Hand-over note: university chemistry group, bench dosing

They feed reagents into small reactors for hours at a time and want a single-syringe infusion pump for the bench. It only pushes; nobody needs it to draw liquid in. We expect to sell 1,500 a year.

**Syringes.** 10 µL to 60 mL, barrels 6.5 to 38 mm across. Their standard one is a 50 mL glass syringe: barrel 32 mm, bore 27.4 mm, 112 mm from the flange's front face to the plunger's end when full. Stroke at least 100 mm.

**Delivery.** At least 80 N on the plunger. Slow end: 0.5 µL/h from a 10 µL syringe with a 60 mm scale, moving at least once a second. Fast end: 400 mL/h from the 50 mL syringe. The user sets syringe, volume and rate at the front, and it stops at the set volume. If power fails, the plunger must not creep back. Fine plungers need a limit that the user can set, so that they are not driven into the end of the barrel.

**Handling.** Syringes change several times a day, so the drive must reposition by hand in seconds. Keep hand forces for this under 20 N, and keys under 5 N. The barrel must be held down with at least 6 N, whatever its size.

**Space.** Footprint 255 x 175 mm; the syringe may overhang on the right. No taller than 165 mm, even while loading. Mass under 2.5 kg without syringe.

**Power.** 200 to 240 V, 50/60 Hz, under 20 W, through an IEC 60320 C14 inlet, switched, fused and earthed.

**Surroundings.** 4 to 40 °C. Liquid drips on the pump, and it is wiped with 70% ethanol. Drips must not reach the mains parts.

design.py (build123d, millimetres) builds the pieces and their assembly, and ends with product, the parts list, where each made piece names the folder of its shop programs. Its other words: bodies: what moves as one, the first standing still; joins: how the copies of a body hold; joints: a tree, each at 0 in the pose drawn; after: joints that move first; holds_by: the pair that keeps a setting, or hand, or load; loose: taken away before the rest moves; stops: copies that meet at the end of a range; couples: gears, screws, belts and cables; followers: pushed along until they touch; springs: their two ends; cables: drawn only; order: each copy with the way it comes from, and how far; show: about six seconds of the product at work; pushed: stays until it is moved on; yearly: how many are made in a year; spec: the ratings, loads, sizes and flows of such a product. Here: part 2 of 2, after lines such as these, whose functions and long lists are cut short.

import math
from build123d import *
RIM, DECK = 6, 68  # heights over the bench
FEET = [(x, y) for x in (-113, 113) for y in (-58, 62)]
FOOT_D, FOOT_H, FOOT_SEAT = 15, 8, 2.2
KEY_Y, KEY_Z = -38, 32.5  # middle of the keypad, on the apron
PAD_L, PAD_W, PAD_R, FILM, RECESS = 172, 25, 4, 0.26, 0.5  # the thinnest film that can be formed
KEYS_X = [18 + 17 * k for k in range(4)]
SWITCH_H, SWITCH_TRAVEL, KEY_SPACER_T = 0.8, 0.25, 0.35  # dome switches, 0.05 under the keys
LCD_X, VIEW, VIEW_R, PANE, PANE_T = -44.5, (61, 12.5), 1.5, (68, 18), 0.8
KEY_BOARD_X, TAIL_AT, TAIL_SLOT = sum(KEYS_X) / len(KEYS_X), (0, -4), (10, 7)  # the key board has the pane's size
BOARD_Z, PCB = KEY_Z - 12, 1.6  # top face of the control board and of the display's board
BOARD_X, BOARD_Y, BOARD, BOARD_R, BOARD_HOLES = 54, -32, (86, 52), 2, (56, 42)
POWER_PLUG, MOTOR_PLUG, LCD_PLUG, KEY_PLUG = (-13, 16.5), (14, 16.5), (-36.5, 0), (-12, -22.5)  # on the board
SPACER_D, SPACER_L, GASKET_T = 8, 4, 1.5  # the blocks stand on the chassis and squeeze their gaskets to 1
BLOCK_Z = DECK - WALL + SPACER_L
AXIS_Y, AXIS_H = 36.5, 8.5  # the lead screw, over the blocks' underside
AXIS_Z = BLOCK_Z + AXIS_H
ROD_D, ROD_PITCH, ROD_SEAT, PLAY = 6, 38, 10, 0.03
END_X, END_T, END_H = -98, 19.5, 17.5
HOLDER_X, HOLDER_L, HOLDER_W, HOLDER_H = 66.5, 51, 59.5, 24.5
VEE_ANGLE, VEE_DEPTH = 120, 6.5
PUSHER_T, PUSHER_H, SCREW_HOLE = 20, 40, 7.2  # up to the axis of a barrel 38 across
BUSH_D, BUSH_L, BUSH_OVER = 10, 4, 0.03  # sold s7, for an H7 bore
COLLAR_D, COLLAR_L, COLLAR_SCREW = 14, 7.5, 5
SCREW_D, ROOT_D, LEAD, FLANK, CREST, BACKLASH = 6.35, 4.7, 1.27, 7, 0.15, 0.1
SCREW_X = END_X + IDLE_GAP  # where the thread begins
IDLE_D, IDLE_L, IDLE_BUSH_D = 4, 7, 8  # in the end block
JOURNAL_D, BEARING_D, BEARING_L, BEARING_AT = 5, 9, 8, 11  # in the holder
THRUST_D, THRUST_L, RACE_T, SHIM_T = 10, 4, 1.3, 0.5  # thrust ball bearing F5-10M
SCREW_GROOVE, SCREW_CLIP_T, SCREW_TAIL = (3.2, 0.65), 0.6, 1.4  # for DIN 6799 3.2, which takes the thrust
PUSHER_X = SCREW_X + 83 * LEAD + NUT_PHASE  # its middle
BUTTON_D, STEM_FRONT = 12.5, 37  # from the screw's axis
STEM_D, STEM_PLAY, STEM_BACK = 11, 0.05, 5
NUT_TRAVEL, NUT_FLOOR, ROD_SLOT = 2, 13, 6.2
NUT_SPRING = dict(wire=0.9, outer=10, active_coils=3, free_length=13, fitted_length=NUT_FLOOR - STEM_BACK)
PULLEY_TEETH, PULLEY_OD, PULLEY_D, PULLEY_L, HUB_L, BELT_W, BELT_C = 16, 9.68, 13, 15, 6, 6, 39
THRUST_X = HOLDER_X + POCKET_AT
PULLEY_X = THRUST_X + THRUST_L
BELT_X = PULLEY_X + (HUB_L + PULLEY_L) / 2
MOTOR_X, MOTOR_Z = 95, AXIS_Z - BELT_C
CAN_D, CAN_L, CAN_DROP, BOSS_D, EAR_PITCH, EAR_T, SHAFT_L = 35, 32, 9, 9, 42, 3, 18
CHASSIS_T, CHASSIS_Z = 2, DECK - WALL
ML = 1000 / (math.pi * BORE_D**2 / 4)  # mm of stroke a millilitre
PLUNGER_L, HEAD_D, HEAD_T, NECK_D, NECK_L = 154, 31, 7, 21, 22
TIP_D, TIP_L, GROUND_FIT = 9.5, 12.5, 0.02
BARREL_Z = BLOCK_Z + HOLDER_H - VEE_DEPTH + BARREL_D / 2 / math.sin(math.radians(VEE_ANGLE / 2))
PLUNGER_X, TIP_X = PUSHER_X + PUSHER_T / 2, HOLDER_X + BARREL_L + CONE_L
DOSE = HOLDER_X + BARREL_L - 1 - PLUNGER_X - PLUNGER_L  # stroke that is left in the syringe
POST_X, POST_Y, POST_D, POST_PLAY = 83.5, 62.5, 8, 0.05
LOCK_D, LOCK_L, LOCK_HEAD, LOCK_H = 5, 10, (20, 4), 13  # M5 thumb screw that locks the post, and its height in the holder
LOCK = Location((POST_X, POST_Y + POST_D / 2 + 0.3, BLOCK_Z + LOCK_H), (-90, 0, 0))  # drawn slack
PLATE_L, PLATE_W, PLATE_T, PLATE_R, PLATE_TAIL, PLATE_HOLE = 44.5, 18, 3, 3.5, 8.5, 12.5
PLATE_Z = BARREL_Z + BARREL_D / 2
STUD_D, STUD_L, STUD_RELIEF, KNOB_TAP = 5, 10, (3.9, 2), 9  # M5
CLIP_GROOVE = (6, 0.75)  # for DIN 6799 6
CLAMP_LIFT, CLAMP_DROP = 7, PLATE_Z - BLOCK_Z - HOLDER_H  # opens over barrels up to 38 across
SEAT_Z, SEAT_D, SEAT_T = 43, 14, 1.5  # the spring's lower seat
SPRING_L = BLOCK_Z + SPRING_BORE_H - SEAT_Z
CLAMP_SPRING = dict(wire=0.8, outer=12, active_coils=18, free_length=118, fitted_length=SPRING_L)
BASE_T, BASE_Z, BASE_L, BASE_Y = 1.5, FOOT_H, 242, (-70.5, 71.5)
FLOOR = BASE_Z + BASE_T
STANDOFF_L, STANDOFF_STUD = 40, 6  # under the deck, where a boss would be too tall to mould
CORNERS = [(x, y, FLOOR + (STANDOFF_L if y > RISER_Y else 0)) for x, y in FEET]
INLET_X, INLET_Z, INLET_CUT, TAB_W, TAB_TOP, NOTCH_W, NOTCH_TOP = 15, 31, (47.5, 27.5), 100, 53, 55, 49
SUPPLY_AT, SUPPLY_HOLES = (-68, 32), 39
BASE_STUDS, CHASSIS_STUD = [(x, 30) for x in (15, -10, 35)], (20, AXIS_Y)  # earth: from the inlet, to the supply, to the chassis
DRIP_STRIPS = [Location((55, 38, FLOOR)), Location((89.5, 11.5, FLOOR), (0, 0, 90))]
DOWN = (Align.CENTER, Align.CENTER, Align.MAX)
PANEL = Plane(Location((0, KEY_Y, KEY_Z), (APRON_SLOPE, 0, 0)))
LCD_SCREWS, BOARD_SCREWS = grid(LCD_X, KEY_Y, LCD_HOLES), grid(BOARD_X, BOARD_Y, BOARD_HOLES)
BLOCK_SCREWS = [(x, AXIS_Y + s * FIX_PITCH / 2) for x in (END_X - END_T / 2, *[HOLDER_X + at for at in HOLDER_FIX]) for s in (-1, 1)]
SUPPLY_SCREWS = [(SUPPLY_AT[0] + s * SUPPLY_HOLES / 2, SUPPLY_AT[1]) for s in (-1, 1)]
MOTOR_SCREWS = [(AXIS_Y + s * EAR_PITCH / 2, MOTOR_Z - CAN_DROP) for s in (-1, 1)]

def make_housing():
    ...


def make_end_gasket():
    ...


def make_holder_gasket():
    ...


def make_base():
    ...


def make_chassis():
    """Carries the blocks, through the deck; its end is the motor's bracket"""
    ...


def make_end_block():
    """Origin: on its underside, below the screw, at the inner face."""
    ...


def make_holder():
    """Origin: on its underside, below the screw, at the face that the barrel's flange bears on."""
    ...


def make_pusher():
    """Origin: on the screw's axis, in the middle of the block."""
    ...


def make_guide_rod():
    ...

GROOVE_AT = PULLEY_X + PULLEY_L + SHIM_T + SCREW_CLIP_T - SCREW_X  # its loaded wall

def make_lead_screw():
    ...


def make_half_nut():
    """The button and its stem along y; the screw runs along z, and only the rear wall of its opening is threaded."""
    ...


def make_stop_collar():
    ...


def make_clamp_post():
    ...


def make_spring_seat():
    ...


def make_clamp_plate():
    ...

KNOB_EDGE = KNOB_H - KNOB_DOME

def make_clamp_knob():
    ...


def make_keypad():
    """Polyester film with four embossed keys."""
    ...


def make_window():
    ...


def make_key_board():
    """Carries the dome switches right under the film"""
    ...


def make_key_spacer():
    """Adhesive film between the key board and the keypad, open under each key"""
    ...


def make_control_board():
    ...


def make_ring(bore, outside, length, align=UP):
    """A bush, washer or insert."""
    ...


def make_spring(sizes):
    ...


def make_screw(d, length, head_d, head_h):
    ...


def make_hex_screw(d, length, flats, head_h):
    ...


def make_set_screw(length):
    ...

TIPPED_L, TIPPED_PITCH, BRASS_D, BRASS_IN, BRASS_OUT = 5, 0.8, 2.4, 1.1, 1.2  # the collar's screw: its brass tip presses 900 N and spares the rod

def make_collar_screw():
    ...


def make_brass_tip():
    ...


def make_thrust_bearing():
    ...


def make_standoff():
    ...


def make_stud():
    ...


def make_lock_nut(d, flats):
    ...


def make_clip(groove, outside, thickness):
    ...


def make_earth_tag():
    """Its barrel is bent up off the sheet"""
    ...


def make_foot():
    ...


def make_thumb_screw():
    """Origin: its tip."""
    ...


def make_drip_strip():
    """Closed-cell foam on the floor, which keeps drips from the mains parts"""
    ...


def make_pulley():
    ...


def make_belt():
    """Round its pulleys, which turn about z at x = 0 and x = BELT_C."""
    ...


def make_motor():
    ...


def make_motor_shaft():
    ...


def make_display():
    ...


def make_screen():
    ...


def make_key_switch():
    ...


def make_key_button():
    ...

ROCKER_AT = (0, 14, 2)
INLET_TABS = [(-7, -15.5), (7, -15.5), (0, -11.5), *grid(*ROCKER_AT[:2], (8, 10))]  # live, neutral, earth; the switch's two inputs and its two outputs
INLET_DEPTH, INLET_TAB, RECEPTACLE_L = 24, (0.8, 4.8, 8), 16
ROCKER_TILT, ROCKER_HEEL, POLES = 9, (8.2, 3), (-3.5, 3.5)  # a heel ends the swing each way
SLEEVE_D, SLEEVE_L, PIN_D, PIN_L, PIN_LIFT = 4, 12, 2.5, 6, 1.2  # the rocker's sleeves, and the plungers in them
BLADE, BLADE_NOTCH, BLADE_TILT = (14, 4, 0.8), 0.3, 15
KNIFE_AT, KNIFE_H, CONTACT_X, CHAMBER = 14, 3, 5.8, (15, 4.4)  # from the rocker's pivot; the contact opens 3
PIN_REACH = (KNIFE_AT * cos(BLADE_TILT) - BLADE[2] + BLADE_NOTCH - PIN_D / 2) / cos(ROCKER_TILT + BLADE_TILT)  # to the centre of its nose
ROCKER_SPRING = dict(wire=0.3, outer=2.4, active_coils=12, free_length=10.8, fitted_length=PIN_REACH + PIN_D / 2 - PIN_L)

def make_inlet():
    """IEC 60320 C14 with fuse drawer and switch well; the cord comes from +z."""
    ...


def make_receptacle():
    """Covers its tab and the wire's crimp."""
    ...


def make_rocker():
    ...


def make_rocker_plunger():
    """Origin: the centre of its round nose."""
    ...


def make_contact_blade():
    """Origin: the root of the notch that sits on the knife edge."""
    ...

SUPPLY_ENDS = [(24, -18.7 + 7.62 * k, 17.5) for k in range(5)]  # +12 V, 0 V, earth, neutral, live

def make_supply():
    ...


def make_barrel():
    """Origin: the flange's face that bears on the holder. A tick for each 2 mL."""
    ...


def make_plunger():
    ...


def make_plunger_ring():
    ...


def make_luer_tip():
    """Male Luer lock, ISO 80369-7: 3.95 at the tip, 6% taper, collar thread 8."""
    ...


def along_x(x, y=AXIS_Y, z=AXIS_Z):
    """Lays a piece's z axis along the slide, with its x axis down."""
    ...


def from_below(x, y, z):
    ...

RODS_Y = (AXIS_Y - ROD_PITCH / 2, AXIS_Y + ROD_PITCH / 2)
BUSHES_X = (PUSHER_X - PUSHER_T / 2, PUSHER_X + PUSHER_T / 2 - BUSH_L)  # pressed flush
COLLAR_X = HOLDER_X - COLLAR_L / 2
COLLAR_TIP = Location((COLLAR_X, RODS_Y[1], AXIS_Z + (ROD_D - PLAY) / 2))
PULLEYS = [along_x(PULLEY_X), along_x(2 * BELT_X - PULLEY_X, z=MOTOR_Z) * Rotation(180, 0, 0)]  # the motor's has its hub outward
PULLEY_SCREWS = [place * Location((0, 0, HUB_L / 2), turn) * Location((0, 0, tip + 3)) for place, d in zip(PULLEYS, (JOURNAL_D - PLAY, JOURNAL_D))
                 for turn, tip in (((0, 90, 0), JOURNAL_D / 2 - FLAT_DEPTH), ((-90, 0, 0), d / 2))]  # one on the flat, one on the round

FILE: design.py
KEY_BOARD = PANEL.location * Location((KEY_BOARD_X, 0, -RECESS - KEY_SPACER_T - PANE_T))
KEYS = [KEY_BOARD * Location((x - KEY_BOARD_X, 0, PANE_T)) for x in KEYS_X]
INLET = Location(Plane((INLET_X, BASE_Y[1], INLET_Z), (0, 0, 1), (0, 1, 0)))
ROCKER = INLET * Location(ROCKER_AT, (0, -ROCKER_TILT, 0))  # switched off
NOSES = [ROCKER * Location((0, y, -PIN_REACH)) for y in POLES]
ROCKER_SPRINGS = [ROCKER * Location((0, y, -ROCKER_SPRING["fitted_length"])) for y in POLES]
BLADES = [INLET * Location(ROCKER_AT) * Location((0, y, -KNIFE_AT), (0, BLADE_TILT, 0)) for y in POLES]
SUPPLY = Location((*SUPPLY_AT, FLOOR))
EARTHS = [*[Location((*at, FLOOR), (0, 0, -90)) for at in BASE_STUDS], from_below(*CHASSIS_STUD, CHASSIS_Z - CHASSIS_T)]

if __name__ == "__main__":
    rod, pulley, set_screw, stud, nut, tag, foot = make_guide_rod(), make_pulley(), make_set_screw(3), make_stud(), make_lock_nut(4, 7), make_earth_tag(), make_foot()
    rod_bush, spacer = make_ring(ROD_D, BUSH_D + BUSH_OVER, BUSH_L), make_ring(4.3, SPACER_D, SPACER_L)
    insert, washer = make_ring(3, 4, 6, DOWN), make_ring(3.2, 7, 0.5)
    block_screw, supply_screw = make_screw(4, 14, 8, 3.1), make_screw(3, 4, 5.6, 2.4)
    board_screw, foot_screw, motor_screw = make_screw(2.2, 6.5, 4.2, 1.8), make_screw(3, 8, 5.6, 2.4), make_hex_screw(3, 6, 5.5, 2)
    switch, button, standoff, receptacle = make_key_switch(), make_key_button(), make_standoff(), make_receptacle()
    assembly = Compound(children=[
        Location() * make_housing(),  # Housing-1
        Location((0, 0, BASE_Z)) * make_base(),  # Base-1
        Location((0, 0, CHASSIS_Z)) * make_chassis(),  # Chassis-1
        Location((END_X, AXIS_Y, BLOCK_Z)) * make_end_block(),  # End block-1
        Location((HOLDER_X, AXIS_Y, BLOCK_Z)) * make_holder(),  # Syringe holder-1
        Location((END_X - END_T, AXIS_Y, DECK)) * make_end_gasket(),  # End gasket-1
        Location((HOLDER_X, AXIS_Y, DECK)) * make_holder_gasket(),  # Holder gasket-1
        *[Location((x, y, CHASSIS_Z)) * spacer for x, y in BLOCK_SCREWS],  # Spacer
        *[from_below(x, y, CHASSIS_Z - CHASSIS_T) * block_screw for x, y in BLOCK_SCREWS],  # Block screw
        *[along_x(END_X - ROD_SEAT + 0.2, y) * rod for y in RODS_Y],  # Guide rod
        along_x(SCREW_X) * make_lead_screw(),  # Lead screw-1
        along_x(END_X - BEARING_L) * make_ring(IDLE_D, IDLE_BUSH_D + BUSH_OVER, BEARING_L),  # Idle bush-1
        along_x(HOLDER_X + BEARING_AT) * make_ring(JOURNAL_D, BEARING_D + BUSH_OVER, BEARING_L),  # Screw bush-1
        along_x(THRUST_X) * make_thrust_bearing(),  # Thrust bearing-1
        along_x(PULLEY_X) * make_ring(JOURNAL_D, THRUST_D - 0.2, RACE_T, DOWN),  # Thrust race-1
        along_x(PULLEY_X + PULLEY_L) * make_ring(JOURNAL_D, 10, SHIM_T),  # Shim-1
        along_x(SCREW_X + GROOVE_AT - SCREW_CLIP_T) * Rotation(0, 0, 180) * make_clip(SCREW_GROOVE[0], 7, SCREW_CLIP_T),  # Screw clip-1
        Location((PUSHER_X, AXIS_Y, AXIS_Z)) * make_pusher(),  # Pusher-1
        *[along_x(x, y) * rod_bush for x in BUSHES_X for y in RODS_Y],  # Rod bush
        along_x(PUSHER_X) * make_half_nut(),  # Half nut-1
        Location((PUSHER_X, AXIS_Y + STEM_BACK, AXIS_Z), (-90, 0, 0)) * make_spring(NUT_SPRING),  # Nut spring-1
        along_x(COLLAR_X, RODS_Y[1]) * make_stop_collar(),  # Stop collar-1
        COLLAR_TIP * make_collar_screw(),  # Collar screw-1
        COLLAR_TIP * make_brass_tip(),  # Collar screw tip-1
        *[place * pulley for place in PULLEYS],  # Pulley
        *[place * set_screw for place in PULLEY_SCREWS],  # Set screw
        along_x(BELT_X) * make_belt(),  # Belt-1
        along_x(MOTOR_X, z=MOTOR_Z) * make_motor(),  # Motor-1
        along_x(MOTOR_X, z=MOTOR_Z) * make_motor_shaft(),  # Motor shaft-1
        *[along_x(MOTOR_X + CHASSIS_T, y, z) * washer for y, z in MOTOR_SCREWS],  # Motor washer
        *[along_x(MOTOR_X + CHASSIS_T + 0.5, y, z) * motor_screw for y, z in MOTOR_SCREWS],  # Motor screw
        Location((POST_X, POST_Y, PLATE_Z)) * make_clamp_post(),  # Clamp post-1
        Location((POST_X, POST_Y, PLATE_Z)) * make_clamp_plate(),  # Clamp plate-1
        Location((POST_X, POST_Y, PLATE_Z + PLATE_T)) * make_clamp_knob(),  # Clamp knob-1
        Location((POST_X, POST_Y, SEAT_Z)) * make_spring(CLAMP_SPRING),  # Clamp spring-1
        Location((POST_X, POST_Y, SEAT_Z)) * make_spring_seat(),  # Spring seat-1
        Location((POST_X, POST_Y, SEAT_Z - SEAT_T - 0.7), (0, 0, 90)) * make_clip(CLIP_GROOVE[0], 12, 0.7),  # E-clip-1
        LOCK * make_thumb_screw(),  # Thumb screw-1
        PANEL.location * Location((0, 0, -RECESS)) * make_keypad(),  # Keypad-1
        PANEL.location * Location((LCD_X, 0, -RECESS)) * make_window(),  # Window-1
        Location((LCD_X, KEY_Y, BOARD_Z)) * make_display(),  # Display-1
        Location((LCD_X, KEY_Y, BOARD_Z + 1)) * make_screen(),  # Display screen-1
        Location((BOARD_X, BOARD_Y, BOARD_Z - PCB)) * make_control_board(),  # Control board-1
        *[from_below(x, y, BOARD_Z - PCB) * board_screw for x, y in LCD_SCREWS + BOARD_SCREWS],  # Board screw
        KEY_BOARD * make_key_board(),  # Key board-1
        KEY_BOARD * Location((0, 0, PANE_T)) * make_key_spacer(),  # Key spacer-1
        *[place * switch for place in KEYS],  # Key switch
        *[place * button for place in KEYS],  # Key button
        INLET * make_inlet(),  # Mains inlet-1
        *[INLET * Location((x, y, -INLET_DEPTH)) * receptacle for x, y in INLET_TABS],  # Receptacle
        ROCKER * make_rocker(),  # Rocker-1
        *[place * make_spring(ROCKER_SPRING) for place in ROCKER_SPRINGS],  # Rocker spring
        *[place * make_rocker_plunger() for place in NOSES],  # Rocker plunger
        *[place * make_contact_blade() for place in BLADES],  # Contact blade
        *[place * make_drip_strip() for place in DRIP_STRIPS],  # Drip strip
        SUPPLY * make_supply(),  # Power supply-1
        *[from_below(x, y, BASE_Z) * washer for x, y in SUPPLY_SCREWS],  # Washer
        *[from_below(x, y, BASE_Z - 0.5) * supply_screw for x, y in SUPPLY_SCREWS],  # Supply screw
        *[place * Location((0, 0, -t)) * stud for place, t in zip(EARTHS, [BASE_T] * len(BASE_STUDS) + [CHASSIS_T])],  # Earth stud
        *[place * tag for place in EARTHS],  # Earth tag
        *[place * Location((0, 0, 0.75)) * nut for place in EARTHS],  # Earth nut
        *[from_below(*at) * insert for at in CORNERS],  # Insert
        *[from_below(*at) * standoff for at in CORNERS if at[2] > FLOOR],  # Standoff
        *[Location((x, y, 0)) * foot for x, y in FEET],  # Foot
        *[from_below(x, y, FOOT_H - FOOT_SEAT) * foot_screw for x, y in FEET],  # Foot screw
        along_x(HOLDER_X, z=BARREL_Z) * make_barrel(),  # Syringe barrel-1
        along_x(TIP_X, z=BARREL_Z) * make_luer_tip(),  # Luer tip-1
        along_x(PLUNGER_X, z=BARREL_Z) * make_plunger(),  # Plunger-1
        along_x(PLUNGER_X + HEAD_T + 2, z=BARREL_Z) * make_plunger_ring(),  # Plunger ring-1
    ])


def copies(name, count):
    return [f"{name}-{k + 1}" for k in range(count)]


def made(folder, material, finish, **more):
    return {"folder": folder, "material": material, "finish": finish, **more}


def bought(name, material, finish, grams, **more):
    return {"bought": name, "material": material, "finish": finish, "grams": grams, **more}


def thread(male, d, pitch, start, end):
    return {"male": male, "d": d, "pitch": pitch, "from": start, "to": end}


def put(names, way=None, travel=30, **more):
    return {"put": [names] if isinstance(names, str) else names, **({"from": way, "travel": travel} if way else {}), **more}


def wire(colour, *points, d=1.8):
    return {"d": d, "finish": f"{colour} plastic", "through": [["frame", list(at), way] for at, way in points]}


def on(place, *point):
    return list((place * Location(point)).position)


RIGHT, LEFT, BACK, FRONT, ABOVE, BELOW = [1, 0, 0], [-1, 0, 0], [0, 1, 0], [0, -1, 0], [0, 0, 1], [0, 0, -1]
OFF_PANEL, INTO_PANEL = list(PANEL.z_dir), list(-PANEL.z_dir)
ALUMINIUM, BLACK, GALVANISED = "aluminium 6061-T6", "#15161b anodised aluminium", "galvanised steel DX51D"
MOTOR = "geared stepper motor 12 V 3 W, unipolar, 7.5 deg, 25:1, 0.2 N m, can 35 mm, ears tapped M3"
LCD = "backlit LCD module, 16 x 1, yellow-green, 80 x 36, 5 V 0.15 W"
TACT = "tactile dome switch 5.2 x 5.2 x 0.8, surface mount, 1.6 N"
THRUST = "thrust ball bearing F5-10M, 5 x 10 x 4"
TIPPED = "set screw with brass tip M5 x 5, socket 2.5"
MAINS = "IEC appliance inlet with switch and fuse, C14, 10 A, snap-in, 1.5 mm, two-pole rocker 28 N mm, on springs of 1.7 N"
SYRINGE = "glass syringe 50 mL, Luer lock"
FEED = [END_X + PUSHER_T / 2 - PUSHER_X, HOLDER_X - COLLAR_L - BUSHES_X[1] - BUSH_L]
TURNS = [x * 360 / LEAD for x in FEED]
TABS = [on(INLET, x, y, -INLET_DEPTH - RECEPTACLE_L) for x, y in INLET_TABS]
ENDS = [on(SUPPLY, *end) for end in SUPPLY_ENDS]
TAGS = [on(place, 17, 0, 2.15) for place in EARTHS]
PINS = [*[(POWER_PLUG[0] - 2.5 * k, POWER_PLUG[1]) for k in range(2)], *[(MOTOR_PLUG[0] - 2.5 * k, MOTOR_PLUG[1]) for k in range(5)], LCD_PLUG, KEY_PLUG]
*PLUGS, TAIL_END = [[BOARD_X + x, BOARD_Y + y, BOARD_Z + 1] for x, y in PINS]
CLAMP = ["Clamp post-1", "Clamp plate-1", "Clamp knob-1", "Spring seat-1", "E-clip-1"]
SWITCH_INSIDE = [*copies("Rocker spring", 2), *copies("Rocker plunger", 2), *copies("Contact blade", 2)]
KEY_NAMES = ["select", "left", "right", "run"]
KNOB_AT = [POST_X, POST_Y, PLATE_Z + PLATE_T + KNOB_EDGE - 2]

product = {
    "name": "Single-syringe infusion pump",
    "yearly": 1500,
    "pieces": {
        "Housing": made("housing", "ABS V0", "#e4e0de plastic"),
        "Base": made("base", GALVANISED, "zinc steel"),
        "Chassis": made("chassis", GALVANISED, "zinc steel"),
        "End block": made("end_block", ALUMINIUM, BLACK),
        "Syringe holder": made("holder", ALUMINIUM, BLACK),
        "End gasket": made("end_gasket", "foam", "black rubber"),
        "Holder gasket": made("holder_gasket", "foam", "black rubber"),
        "Pusher": made("pusher", ALUMINIUM, BLACK),
        "Guide rod": made("guide_rod", "stainless steel 303", "polished stainless steel"),
        "Lead screw": made("lead_screw", "stainless steel 303", "stainless steel"),
        "Half nut": made("half_nut", "phosphor bronze", "bronze"),
        "Nut spring": made("nut_spring", "stainless steel 304", "steel"),
        "Stop collar": made("stop_collar", ALUMINIUM, "aluminium"),
        "Clamp post": made("clamp_post", "stainless steel 303", "blackened steel", threads=[thread(True, STUD_D, 0.8, [0, 0, STUD_L], [0, 0, 2])]),
        "Clamp plate": made("clamp_plate", ALUMINIUM, BLACK),
        "Clamp knob": made("clamp_knob", ALUMINIUM, BLACK, threads=[thread(False, STUD_D, 0.8, [0, 0, 0], [0, 0, KNOB_TAP])]),
        "Clamp spring": made("clamp_spring", "spring steel", "zinc steel"),
        "Spring seat": made("spring_seat", "acetal (POM)", "white plastic"),
        "Keypad": made("keypad", "PET", "#2b3038 plastic", flexible=True),
        "Window": made("window", "PC", "clear"),
        "Control board": made("control_board", "FR4", "green"),
        "Key board": made("key_board", "FR4", "green"),
        "Key spacer": made("key_spacer", "PET", "white plastic"),
        "Rod bush": bought("sintered bronze bush 6 x 10 x 4", "sintered bronze", "bronze", 1.3),
        "Screw bush": bought("sintered bronze bush 5 x 9 x 8", "sintered bronze", "bronze", 2.3),
        "Idle bush": bought("sintered bronze bush 4 x 8 x 8", "sintered bronze", "bronze", 2),
        "Thrust bearing": bought(THRUST, "bearing steel 100Cr6", "steel", 0.8),
        "Thrust race": bought(THRUST, "bearing steel 100Cr6", "steel", 0.5),
        "Shim": bought("shim ring 5 x 10 x 0.5, steel, DIN 988", "steel", "steel", 0.2),
        "Spacer": bought("aluminium round spacer M4 x 4, plain, outside 8", "aluminium", "aluminium", 0.4),
        "Pulley": bought("timing pulley GT2, 16 teeth, 6 mm belt, bore 5", "aluminium 6061", "aluminium", 3.3,
                         threads=[thread(False, 3, 0.5, *[[x * d / 2, y * d / 2, HUB_L / 2] for d in (JOURNAL_D, PULLEY_D)]) for x, y in ((1, 0), (0, 1))]),
        "Belt": bought("timing belt round-tooth 2 mm, 6 wide, endless, 110 long, 55 teeth", "rubber", "black rubber", 0.8, flexible=True),
        "Motor": bought(MOTOR, "zinc steel", "zinc steel", 125,
                        threads=[thread(False, 3, 0.5, *[[CAN_DROP, s * EAR_PITCH / 2, z] for z in (0, -EAR_T)]) for s in (-1, 1)]),
        "Motor shaft": bought(MOTOR, "steel", "steel", 3),
        "Display": bought(LCD, "glass-filled epoxy board", "black", 18),
        "Display screen": bought(LCD, "glass", "#b4dc1e, lit", 15),
        "Key switch": bought(TACT, "pa6", "black plastic", 0.05),
        "Key button": bought(TACT, "pom", "grey plastic", 0.002),
        "Mains inlet": bought(MAINS, "pa6", "black plastic", 26),
        "Rocker": bought(MAINS, "pc", "red plastic", 1.5),
        "Rocker spring": bought(MAINS, "stainless spring steel 301", "steel", 0.05),
        "Rocker plunger": bought(MAINS, "pa66", "white plastic", 0.03),
        "Contact blade": bought(MAINS, "brass, silver plated", "silver", 0.4),
        "Power supply": bought("enclosed power supply 12 V 15 W, 1.3 A, 62.5 x 51 x 28", "aluminium", "aluminium", 130,
                               threads=[thread(False, 3, 0.5, [s * SUPPLY_HOLES / 2, 0, 0], [s * SUPPLY_HOLES / 2, 0, 2]) for s in (-1, 1)]),
        "Receptacle": bought("fully insulated push-on terminal for a 4.8 x 0.8 tab", "brass, tinned", "red plastic", 0.7),
        "Earth tag": bought("insulated ring terminal for an M4 earth stud", "copper, tinned", "tin", 0.6),
        "Foot": bought("rubber foot 15 x 8 with moulded-in steel washer, screw hole M3", "rubber", "black rubber", 1.6),
        "Block screw": {"bought": "ISO7045 M4x14"},
        "Foot screw": {"bought": "ISO7045 M3x8"},
        "Motor screw": {"bought": "ISO4017 M3x6"},
        "Motor washer": {"bought": "ISO7089 M3"},
        "Supply screw": {"bought": "ISO7045 M3x4"},
        "Board screw": {"bought": "TAPPING 2.2x6.5"},
        "Set screw": {"bought": "ISO4026 M3x3"},
        "Collar screw": bought(TIPPED, "steel, 45H", "black steel", 0.35, threads=[thread(True, COLLAR_SCREW, TIPPED_PITCH, [0, 0, BRASS_OUT], [0, 0, TIPPED_L])]),
        "Collar screw tip": bought(TIPPED, "brass", "brass", 0.088),
        "Thumb screw": bought("knurled thumb screw M5 x 10, flat head 20 x 4, brass", "brass", "brass", 12,
                              threads=[thread(True, LOCK_D, 0.8, [0, 0, 0], [0, 0, LOCK_L])]),
        "Drip strip": bought("self-adhesive closed-cell foam strip 8 wide, 10 high, cut to 61", "foam", "black rubber", 0.7),
        "Washer": {"bought": "ISO7089 M3"},
        "E-clip": {"bought": "DIN6799 6"},
        "Screw clip": {"bought": "DIN6799 3.2"},
        "Insert": {"bought": "INSERT M3x6"},
        "Standoff": bought("male-female hexagon standoff M3 x 40 + 6, 5.5 across flats, brass", "brass", "brass", 8.9,
                           threads=[thread(True, 3, 0.5, [0, 0, 0], [0, 0, -STANDOFF_STUD]), thread(False, 3, 0.5, [0, 0, STANDOFF_L], [0, 0, STANDOFF_L - STANDOFF_STUD])]),
        "Earth stud": {"bought": "STUD M4x10"},
        "Earth nut": {"bought": "ISO10511 M4"},
        # The user's labware, no part of the pump: a bought unit with a moving part, on a loose joint
        "Syringe barrel": bought(SYRINGE, "borosilicate glass 3.3", "clear", 75),
        "Plunger": bought(SYRINGE, "borosilicate glass 3.3", "#d3d9e2 satin", 65),
        "Plunger ring": bought(SYRINGE, "rubber", "black rubber", 1),
        "Luer tip": bought(SYRINGE, "stainless steel 316", "chrome", 4, threads=[thread(False, 8, 2.5, [0, 0, TIP_L], [0, 0, TIP_L - 6.5])]),  # two starts, lead 5
    },
    "bodies": {
        "frame": ["Housing-1"],
        "motor": ["Motor shaft-1", "Pulley-2", "Set screw-3", "Set screw-4"],
        "screw": ["Lead screw-1", "Pulley-1", "Set screw-1", "Set screw-2", "Thrust race-1", "Shim-1", "Screw clip-1"],
        "pusher": ["Pusher-1", *copies("Rod bush", 4)],
        "nut": ["Half nut-1"],
        "collar": ["Stop collar-1", "Collar screw-1", "Collar screw tip-1"],
        "clamp": CLAMP,
        "barrel": ["Syringe barrel-1", "Luer tip-1"],
        "plunger": ["Plunger-1", "Plunger ring-1"],
        "rocker": ["Rocker-1"],
        **{f"rocker plunger {k}": [f"Rocker plunger-{k}"] for k in (1, 2)},
        **{f"blade {k}": [f"Contact blade-{k}"] for k in (1, 2)},
        **{f"{key} button": [name] for key, name in zip(KEY_NAMES, copies("Key button", 4))},
    },
    "joins": [
        *[[bush, "Pusher-1", "press"] for bush in copies("Rod bush", 4)],
        ["Idle bush-1", "End block-1", "press"], ["Screw bush-1", "Syringe holder-1", "press"],
        # Retaining compound, which sets while the pusher stands at the holder and lines the rods up
        *[[rod, "Syringe holder-1", "glue"] for rod in copies("Guide rod", 2)],
        ["Clamp knob-1", "Clamp post-1", "glue"], *[[f"Set screw-{k + 1}", f"Pulley-{k // 2 + 1}", "glue"] for k in range(4)],  # thread lock
        *[[insert, "Housing-1", "press"] for insert in copies("Insert", 4)],  # knurled, and melted in
        *[[stud, "Base-1", "press"] for stud in copies("Earth stud", 3)], ["Earth stud-4", "Chassis-1", "press"],  # self-clinching
        ["Mains inlet-1", "Base-1", "snap"], ["E-clip-1", "Clamp post-1", "snap"], ["Screw clip-1", "Lead screw-1", "snap"],
        *[[name, "Housing-1", "glue"] for name in ("Keypad-1", "Window-1", "Key board-1")],
        ["Window-1", "Keypad-1", "glue"], ["Key spacer-1", "Keypad-1", "glue"], ["Key spacer-1", "Key board-1", "glue"],
        *[[name, "Mains inlet-1", "press"] for name in copies("Receptacle", 7)],
        *[[switch, "Key board-1", "solder"] for switch in copies("Key switch", 4)],
        *[[strip, "Base-1", "glue"] for strip in copies("Drip strip", 2)],
    ],
    "joints": [
        # The motor feeds forward from wherever the pusher was set, and back only to unload the nut: its range is that of the whole slide
        {"name": "motor", "type": "hinge", "on": "frame", "moves": "motor", "at": [MOTOR_X, AXIS_Y, MOTOR_Z], "axis": LEFT, "range": TURNS},
        {"name": "screw", "type": "hinge", "on": "frame", "moves": "screw", "at": [PULLEY_X, AXIS_Y, AXIS_Z], "axis": LEFT},
        # By hand it moves only while the button is held; with the nut shut, only the screw moves it
        {"name": "feed", "type": "slide", "on": "frame", "moves": "pusher", "at": [PUSHER_X, AXIS_Y, AXIS_Z], "axis": RIGHT, "range": FEED,
         "after": {"release": NUT_TRAVEL}},
        {"name": "release", "type": "slide", "on": "pusher", "moves": "nut", "at": [PUSHER_X, AXIS_Y, AXIS_Z], "axis": BACK, "range": [0, NUT_TRAVEL]},
        {"name": "collar", "type": "slide", "on": "frame", "moves": "collar", "at": [COLLAR_X, RODS_Y[1], AXIS_Z], "axis": LEFT, "range": [0, FEED[1] - FEED[0]],
         "after": {"motor": TURNS[0]}, "holds_by": ["Collar screw tip-1", "Guide rod-2"]},
        {"name": "clamp", "type": "turn-slide", "on": "frame", "moves": "clamp", "at": [POST_X, POST_Y, PLATE_Z], "axis": ABOVE, "range": [-CLAMP_DROP, CLAMP_LIFT]},
        {"name": "syringe", "type": "slide", "on": "frame", "moves": "barrel", "at": [HOLDER_X, AXIS_Y, BARREL_Z], "axis": ABOVE, "range": [0, 80], "loose": True,
         "after": {"clamp.slide": CLAMP_LIFT, "clamp.turn": 90}},
        # From the 50 mL mark to empty; the pump only pushes it. The controller counts steps to the set volume and senses nothing:
        # the user's stop collar guards the syringe's end, and the motor slips on it
        {"name": "plunger", "type": "slide", "on": "barrel", "moves": "plunger", "at": [HOLDER_X, AXIS_Y, BARREL_Z], "axis": RIGHT, "range": [DOSE - 50 * ML, DOSE]},
        {"name": "power", "type": "hinge", "on": "frame", "moves": "rocker", "at": on(INLET, *ROCKER_AT), "axis": RIGHT, "range": [0, 2 * ROCKER_TILT]},
        *[{"name": f"click {k}", "type": "slide", "on": "rocker", "moves": f"rocker plunger {k}", "at": on(place, 0, 0, 0), "axis": list(place.z_axis.direction),
           "range": [0, PIN_LIFT]} for k, place in enumerate(NOSES, 1)],
        *[{"name": f"pole {k}", "type": "hinge", "on": "frame", "moves": f"blade {k}", "at": on(place, 0, 0, 0), "axis": LEFT, "range": [0, 2 * BLADE_TILT]}
          for k, place in enumerate(BLADES, 1)],
        *[{"name": f"{key} switch", "type": "slide", "on": "frame", "moves": f"{key} button", "at": on(place, 0, 0, SWITCH_H), "axis": INTO_PANEL, "range": [0, SWITCH_TRAVEL]}
          for key, place in zip(KEY_NAMES, KEYS)],
    ],
    "couples": [
        {"follows": "screw", "drive": "motor", "between": ["Pulley-1", "Pulley-2"], "belt": "Belt-1"},
        {"follows": "feed", "drive": "screw", "ratio": LEAD / 360, "between": ["Half nut-1", "Lead screw-1"]},  # free while the button is held
    ],
    "followers": [
        {"joint": "plunger", "between": ["Plunger-1", "Pusher-1"], "pushed": True},
        *[{"joint": f"click {k}", "between": [f"Rocker plunger-{k}", f"Contact blade-{k}"], "toward": -1} for k in (1, 2)],
        *[{"joint": f"pole {k}", "between": [f"Contact blade-{k}", f"Rocker plunger-{k}"], "toward": 1} for k in (1, 2)],
    ],
    "stops": [
        {"joint": "feed", "at": FEED[0], "between": ["Pusher-1", "End block-1"]},
        {"joint": "feed", "at": FEED[1], "between": ["Pusher-1", "Stop collar-1"]},
        {"joint": "release", "at": 0, "between": ["Half nut-1", "Lead screw-1"]},
        {"joint": "release", "at": NUT_TRAVEL, "between": ["Half nut-1", "Pusher-1"]},
        {"joint": "clamp.slide", "at": -CLAMP_DROP, "between": ["Clamp plate-1", "Syringe holder-1"]},
        {"joint": "clamp.slide", "at": CLAMP_LIFT, "between": ["Spring seat-1", "Syringe holder-1"]},
        *[{"joint": "power", "at": at, "between": ["Rocker-1", "Mains inlet-1"]} for at in (0, 2 * ROCKER_TILT)],
        *[{"joint": f"pole {k}", "at": at, "between": [f"Contact blade-{k}", "Mains inlet-1"]} for k in (1, 2) for at in (0, 2 * BLADE_TILT)],
    ],
    "springs": [
        {"copy": "Nut spring-1", "from": ["nut", [PUSHER_X, AXIS_Y + STEM_BACK, AXIS_Z]], "to": ["pusher", [PUSHER_X, AXIS_Y + NUT_FLOOR, AXIS_Z]]},
        {"copy": "Clamp spring-1", "from": ["clamp", [POST_X, POST_Y, SEAT_Z]], "to": ["frame", [POST_X, POST_Y, SEAT_Z + SPRING_L]]},
        *[{"copy": f"Rocker spring-{k}", "from": [f"rocker plunger {k}", on(place, 0, 0, 0)], "to": ["rocker", on(place, 0, 0, ROCKER_SPRING["fitted_length"])]}
          for k, place in enumerate(ROCKER_SPRINGS, 1)],
    ],
    "cables": [
        wire("brown", (TABS[0], FRONT), (TABS[3], BACK)),
        wire("blue", (TABS[1], FRONT), (TABS[4], BACK)),
        wire("brown", (TABS[5], FRONT), ([-8, 20, 32], LEFT), (ENDS[4], LEFT)),
        wire("blue", (TABS[6], FRONT), ([-8, 18, 42], LEFT), (ENDS[3], LEFT)),
        wire("green", (TABS[2], FRONT), ([8, 10, 20], FRONT), (TAGS[0], BACK)),
        wire("green", (TAGS[1], FRONT), ([-25, 12, 22], BACK), (ENDS[2], LEFT)),
        wire("green", (TAGS[2], FRONT), ([44, 18, 50], BACK), (TAGS[3], LEFT)),
        wire("red", (ENDS[0], RIGHT), ([10, 4, 18], RIGHT), (PLUGS[0], FRONT), d=1.4),
        wire("black", (ENDS[1], RIGHT), ([10, 6, 18], RIGHT), (PLUGS[1], FRONT), d=1.4),
        *[wire(colour, ([MOTOR_X - CAN_L + 4 + 1.5 * k, AXIS_Y - CAN_D / 2, MOTOR_Z - CAN_DROP], FRONT), (PLUGS[2 + k], FRONT), d=1.1)
          for k, colour in enumerate(["blue", "pink", "yellow", "orange", "red"])],
        wire("grey", ([LCD_X - 13, KEY_Y + 15.5, BOARD_Z - PCB], BELOW), ([-20, -26, 14], RIGHT), (PLUGS[7], RIGHT), d=3),
        # The keypad's tail: four keys and their return
        *[wire("grey", (on(KEY_BOARD, TAIL_AT[0] + k, TAIL_AT[1], -1), BELOW), ([TAIL_END[0] + k, TAIL_END[1] - 4, BOARD_Z + 4.5], FRONT),
               ([TAIL_END[0] + k, *TAIL_END[1:]], BACK), d=0.8) for k in range(-2, 3)],
    ],
    "order": [
        put("Housing-1"),
        put(copies("Insert", 4), BELOW, 60), put(copies("Standoff", 2), BELOW, 60),
        {"group": "pusher", "steps": [
            put("Pusher-1"), put(["Rod bush-1", "Rod bush-2"], LEFT), put(["Rod bush-3", "Rod bush-4"], RIGHT),
            put("Nut spring-1", FRONT, 50), put("Half nut-1", FRONT, 50)]},
        {"group": "end", "steps": [put("End block-1"), put("Idle bush-1", RIGHT)]},
        {"group": "pulley", "steps": [put("Pulley-1"), put("Set screw-2", BACK, 10)]},
        {"group": "slide", "steps": [
            put("Syringe holder-1"), put("Screw bush-1", LEFT, 40), put(copies("Guide rod", 2), LEFT),
            put("Stop collar-1", LEFT, 180), put(["Collar screw-1", "Collar screw tip-1"], ABOVE), put("@pusher", LEFT, 140),
            put(["Thrust bearing-1", "Thrust race-1"], BELOW), put("@pulley", BELOW), put("Lead screw-1", LEFT, 220, aside={"Half nut-1": [0, NUT_TRAVEL, 0]}),
            put("Shim-1", path=[[SCREW_TAIL + 2, 0, 0], [0, 0, -30]]), put("Screw clip-1", BELOW), put("Set screw-1", BELOW, 10), put("@end", LEFT)]},
        put(["End gasket-1", "Holder gasket-1"], ABOVE), put("@slide", ABOVE, 60), put(copies("Spacer", 6), BELOW, 70),
        {"group": "chassis", "steps": [
            put("Chassis-1"), put("Earth stud-4", ABOVE), put("Earth tag-4", BELOW), put("Earth nut-4", BELOW)]},
        put("@chassis", BELOW, 70),
        put(copies("Block screw", 6), BELOW, 70),

        {"group": "motor", "steps": [put(["Motor-1", "Motor shaft-1"]), put("Pulley-2", RIGHT), put("Set screw-3", BELOW), put("Set screw-4", FRONT)]},
        put("@motor", BELOW, 60), put(copies("Motor washer", 2), RIGHT, 8), put(copies("Motor screw", 2), RIGHT, 8),
        put("Belt-1", in_place="threaded"),  # round the screw's end, then over the motor's pulley with the motor high in its slots
        {"group": "clamp", "steps": [put("Clamp post-1"), put("Clamp plate-1", ABOVE), put("Clamp knob-1", ABOVE)]},
        put("@clamp", ABOVE, 70), put("Clamp spring-1", BELOW, 80), put("Spring seat-1", BELOW, 60), put("E-clip-1", FRONT, 12),
        put("Thumb screw-1", BACK),
        {"group": "keys", "steps": [put("Key board-1"), *[put([f"Key switch-{k}", f"Key button-{k}"], OFF_PANEL) for k in range(1, 5)]]},
        put("@keys", OFF_PANEL, 10), put("Key spacer-1", OFF_PANEL, 10), put("Window-1", OFF_PANEL, 10), put("Keypad-1", OFF_PANEL, 10),
        put(["Display-1", "Display screen-1"], BELOW), put("Control board-1", BELOW), put(copies("Board screw", 8), BELOW),
        {"group": "base", "steps": [
            put("Base-1"), put(copies("Earth stud", 3), BELOW), put(copies("Earth tag", 3), ABOVE), put(copies("Earth nut", 3), ABOVE),
            put(["Mains inlet-1", "Rocker-1", *SWITCH_INSIDE], BACK, 40), put(copies("Receptacle", 7), FRONT, 10),
            put("Power supply-1", ABOVE), put(copies("Washer", 2), BELOW), put(copies("Supply screw", 2), BELOW),
            put("Drip strip-1", ABOVE), put("Drip strip-2", ABOVE)]},
        put("@base", BELOW, 60), put(copies("Foot", 4), BELOW), put(copies("Foot screw", 4), BELOW),
        put(["Syringe barrel-1", "Luer tip-1", "Plunger-1", "Plunger ring-1"], path=[[0, 0, 4.5], [0, -70, 0]], aside={name: [0, 0, CLAMP_LIFT] for name in CLAMP}),
    ],
    "show": [
        {"move": {"power": 2 * ROCKER_TILT}, "seconds": 0.3},
        {"light": True, "seconds": 0.4},
        {"move": {"run switch": SWITCH_TRAVEL}, "seconds": 0.3},
        {"move": {"run switch": 0}, "seconds": 0.3},
        {"move": {"motor": 20 * 360 / LEAD}, "seconds": 3.5, "steady": True},
        {"move": {"clamp.slide": CLAMP_LIFT}, "seconds": 0.5},
        {"move": {"clamp.turn": 90}, "seconds": 1},
    ],
    "spec": {
        # 249 long without the syringe; the height is with the clamp on this one. Mates, wetted and flows are the syringe's: the pump is dry,
        # and its groove and clamp, for barrels of 6.5 to 38, follow no standard
        "size": [None, 156, 140], "grams": 2000, "volts": 230, "watts": 15,
        "mates": [["Luer tip-1", "luer male lock"]],
        "wetted": ["Syringe barrel-1", "Plunger-1", "Luer tip-1"], "meets": ["water", "ethanol"], "range_c": [4, 40],
        "flows": [{"of": "water", "bar": 1.5, "in": [PLUNGER_X + PLUNGER_L + 2, AXIS_Y, BARREL_Z], "out": [TIP_X + TIP_L, AXIS_Y, BARREL_Z], "bore": 2}],
        "work": [{"drive": "motor", "by": "motor", "out": "feed", "travel": 108, "newtons": 89, "rated": 200}],
        "loads": [{"on": "Pusher-1", "newtons": 89, "way": LEFT, "at": [PLUNGER_X, AXIS_Y, BARREL_Z]},
                  {"on": "Syringe holder-1", "newtons": 89, "way": RIGHT, "at": [HOLDER_X, AXIS_Y, BLOCK_Z + HOLDER_H - VEE_DEPTH - 2]}],
        "acts": [
            {"act": "switch on", "joint": "power", "from": 0, "to": 2 * ROCKER_TILT, "grip": "Rocker-1", "at": on(INLET * Location(ROCKER_AT), 6.5, 0, 3.9), "hold": "Housing-1",
             "by": [*copies("Rocker spring", 2), *[[f"Rocker plunger-{k}", f"Contact blade-{k}"] for k in (1, 2)]],
             "curve": [[0, 3.6], [7, 3], [9, 0.7], [11, -1.3], [17.5, -1.8], [18, 3]], "source": "worked"},
            {"act": "press release button", "joint": "release", "from": 0, "to": NUT_TRAVEL, "grip": "Half nut-1", "at": [PUSHER_X, AXIS_Y - STEM_FRONT, AXIS_Z],
             "hold": "Pusher-1", "by": ["Nut spring-1"], "curve": [[0, 12.7], [NUT_TRAVEL, 17.7]], "source": "worked"},
            {"act": "slide pusher back, button held", "joint": "feed", "from": 0, "to": FEED[0], "grip": "Pusher-1", "at": [PUSHER_X, AXIS_Y, AXIS_Z + 12],
             "hold": "Housing-1", "by": [["Rod bush-1", "Guide rod-1"], ["Rod bush-2", "Guide rod-2"], "oil in the bushes"],
             "curve": [[0, 3], [-2, 2], [FEED[0], 2]], "source": "usual value"},
            {"act": "spring clamp", "joint": "clamp.slide", "from": 0, "to": CLAMP_LIFT, "grip": "Clamp knob-1", "at": KNOB_AT, "hold": "Housing-1",
             "by": ["Clamp spring-1"], "curve": [[0, 15], [CLAMP_LIFT, 16.1]], "source": "worked"},
            {"act": "swing clamp aside", "joint": "clamp.turn", "from": 0, "to": 90, "grip": "Clamp knob-1", "at": KNOB_AT, "hold": "Housing-1",
             "by": [["Clamp spring-1", "Spring seat-1"]], "curve": [[0, 18], [5, 14], [90, 14]], "source": "worked"},
            {"act": "lift", "joint": "syringe", "from": 0, "to": 40, "grip": "Syringe barrel-1", "at": [HOLDER_X + 80, AXIS_Y, BARREL_Z], "hold": "Housing-1",
             "by": [], "curve": [[0, 1.4], [40, 1.4]], "source": "worked"},
            {"act": "syringe plunger", "joint": "plunger", "from": 0, "to": DOSE, "grip": "Plunger-1", "at": [PLUNGER_X, AXIS_Y, BARREL_Z], "hold": "Syringe barrel-1",
             "by": ["back pressure"], "curve": [[0, 3], [1, 2], [DOSE, 2]], "source": "usual value"},
            {"act": "set stop collar, screw slackened", "joint": "collar", "from": 0, "to": 20, "grip": "Stop collar-1", "at": [COLLAR_X, RODS_Y[1], AXIS_Z],
             "hold": "Housing-1", "by": ["oil on the rod"], "curve": [[0, 0.3], [20, 0.2]], "source": "usual value"},
            {"act": "luer lock", "mate": "luer female lock", "from": 0, "to": 180, "grip": "Luer tip-1", "at": [TIP_X + TIP_L, AXIS_Y, BARREL_Z],
             "hold": "Syringe barrel-1", "by": ["taper of the fitting"], "curve": [[0, 5], [150, 10], [180, 100]], "source": "usual value"},
            # The finger presses the keypad's film, which bends onto this button
            {"act": "key press", "joint": "run switch", "from": 0, "to": SWITCH_TRAVEL, "grip": "Key button-4", "at": on(KEYS[3], 0, 0, SWITCH_H),
             "hold": "Housing-1", "by": ["dome of the bought switch", "keypad film"], "curve": [[0, 0.3], [0.12, 2.8], [0.2, 2.5], [SWITCH_TRAVEL, 3.8]], "source": "worked"},
        ],
    },
}
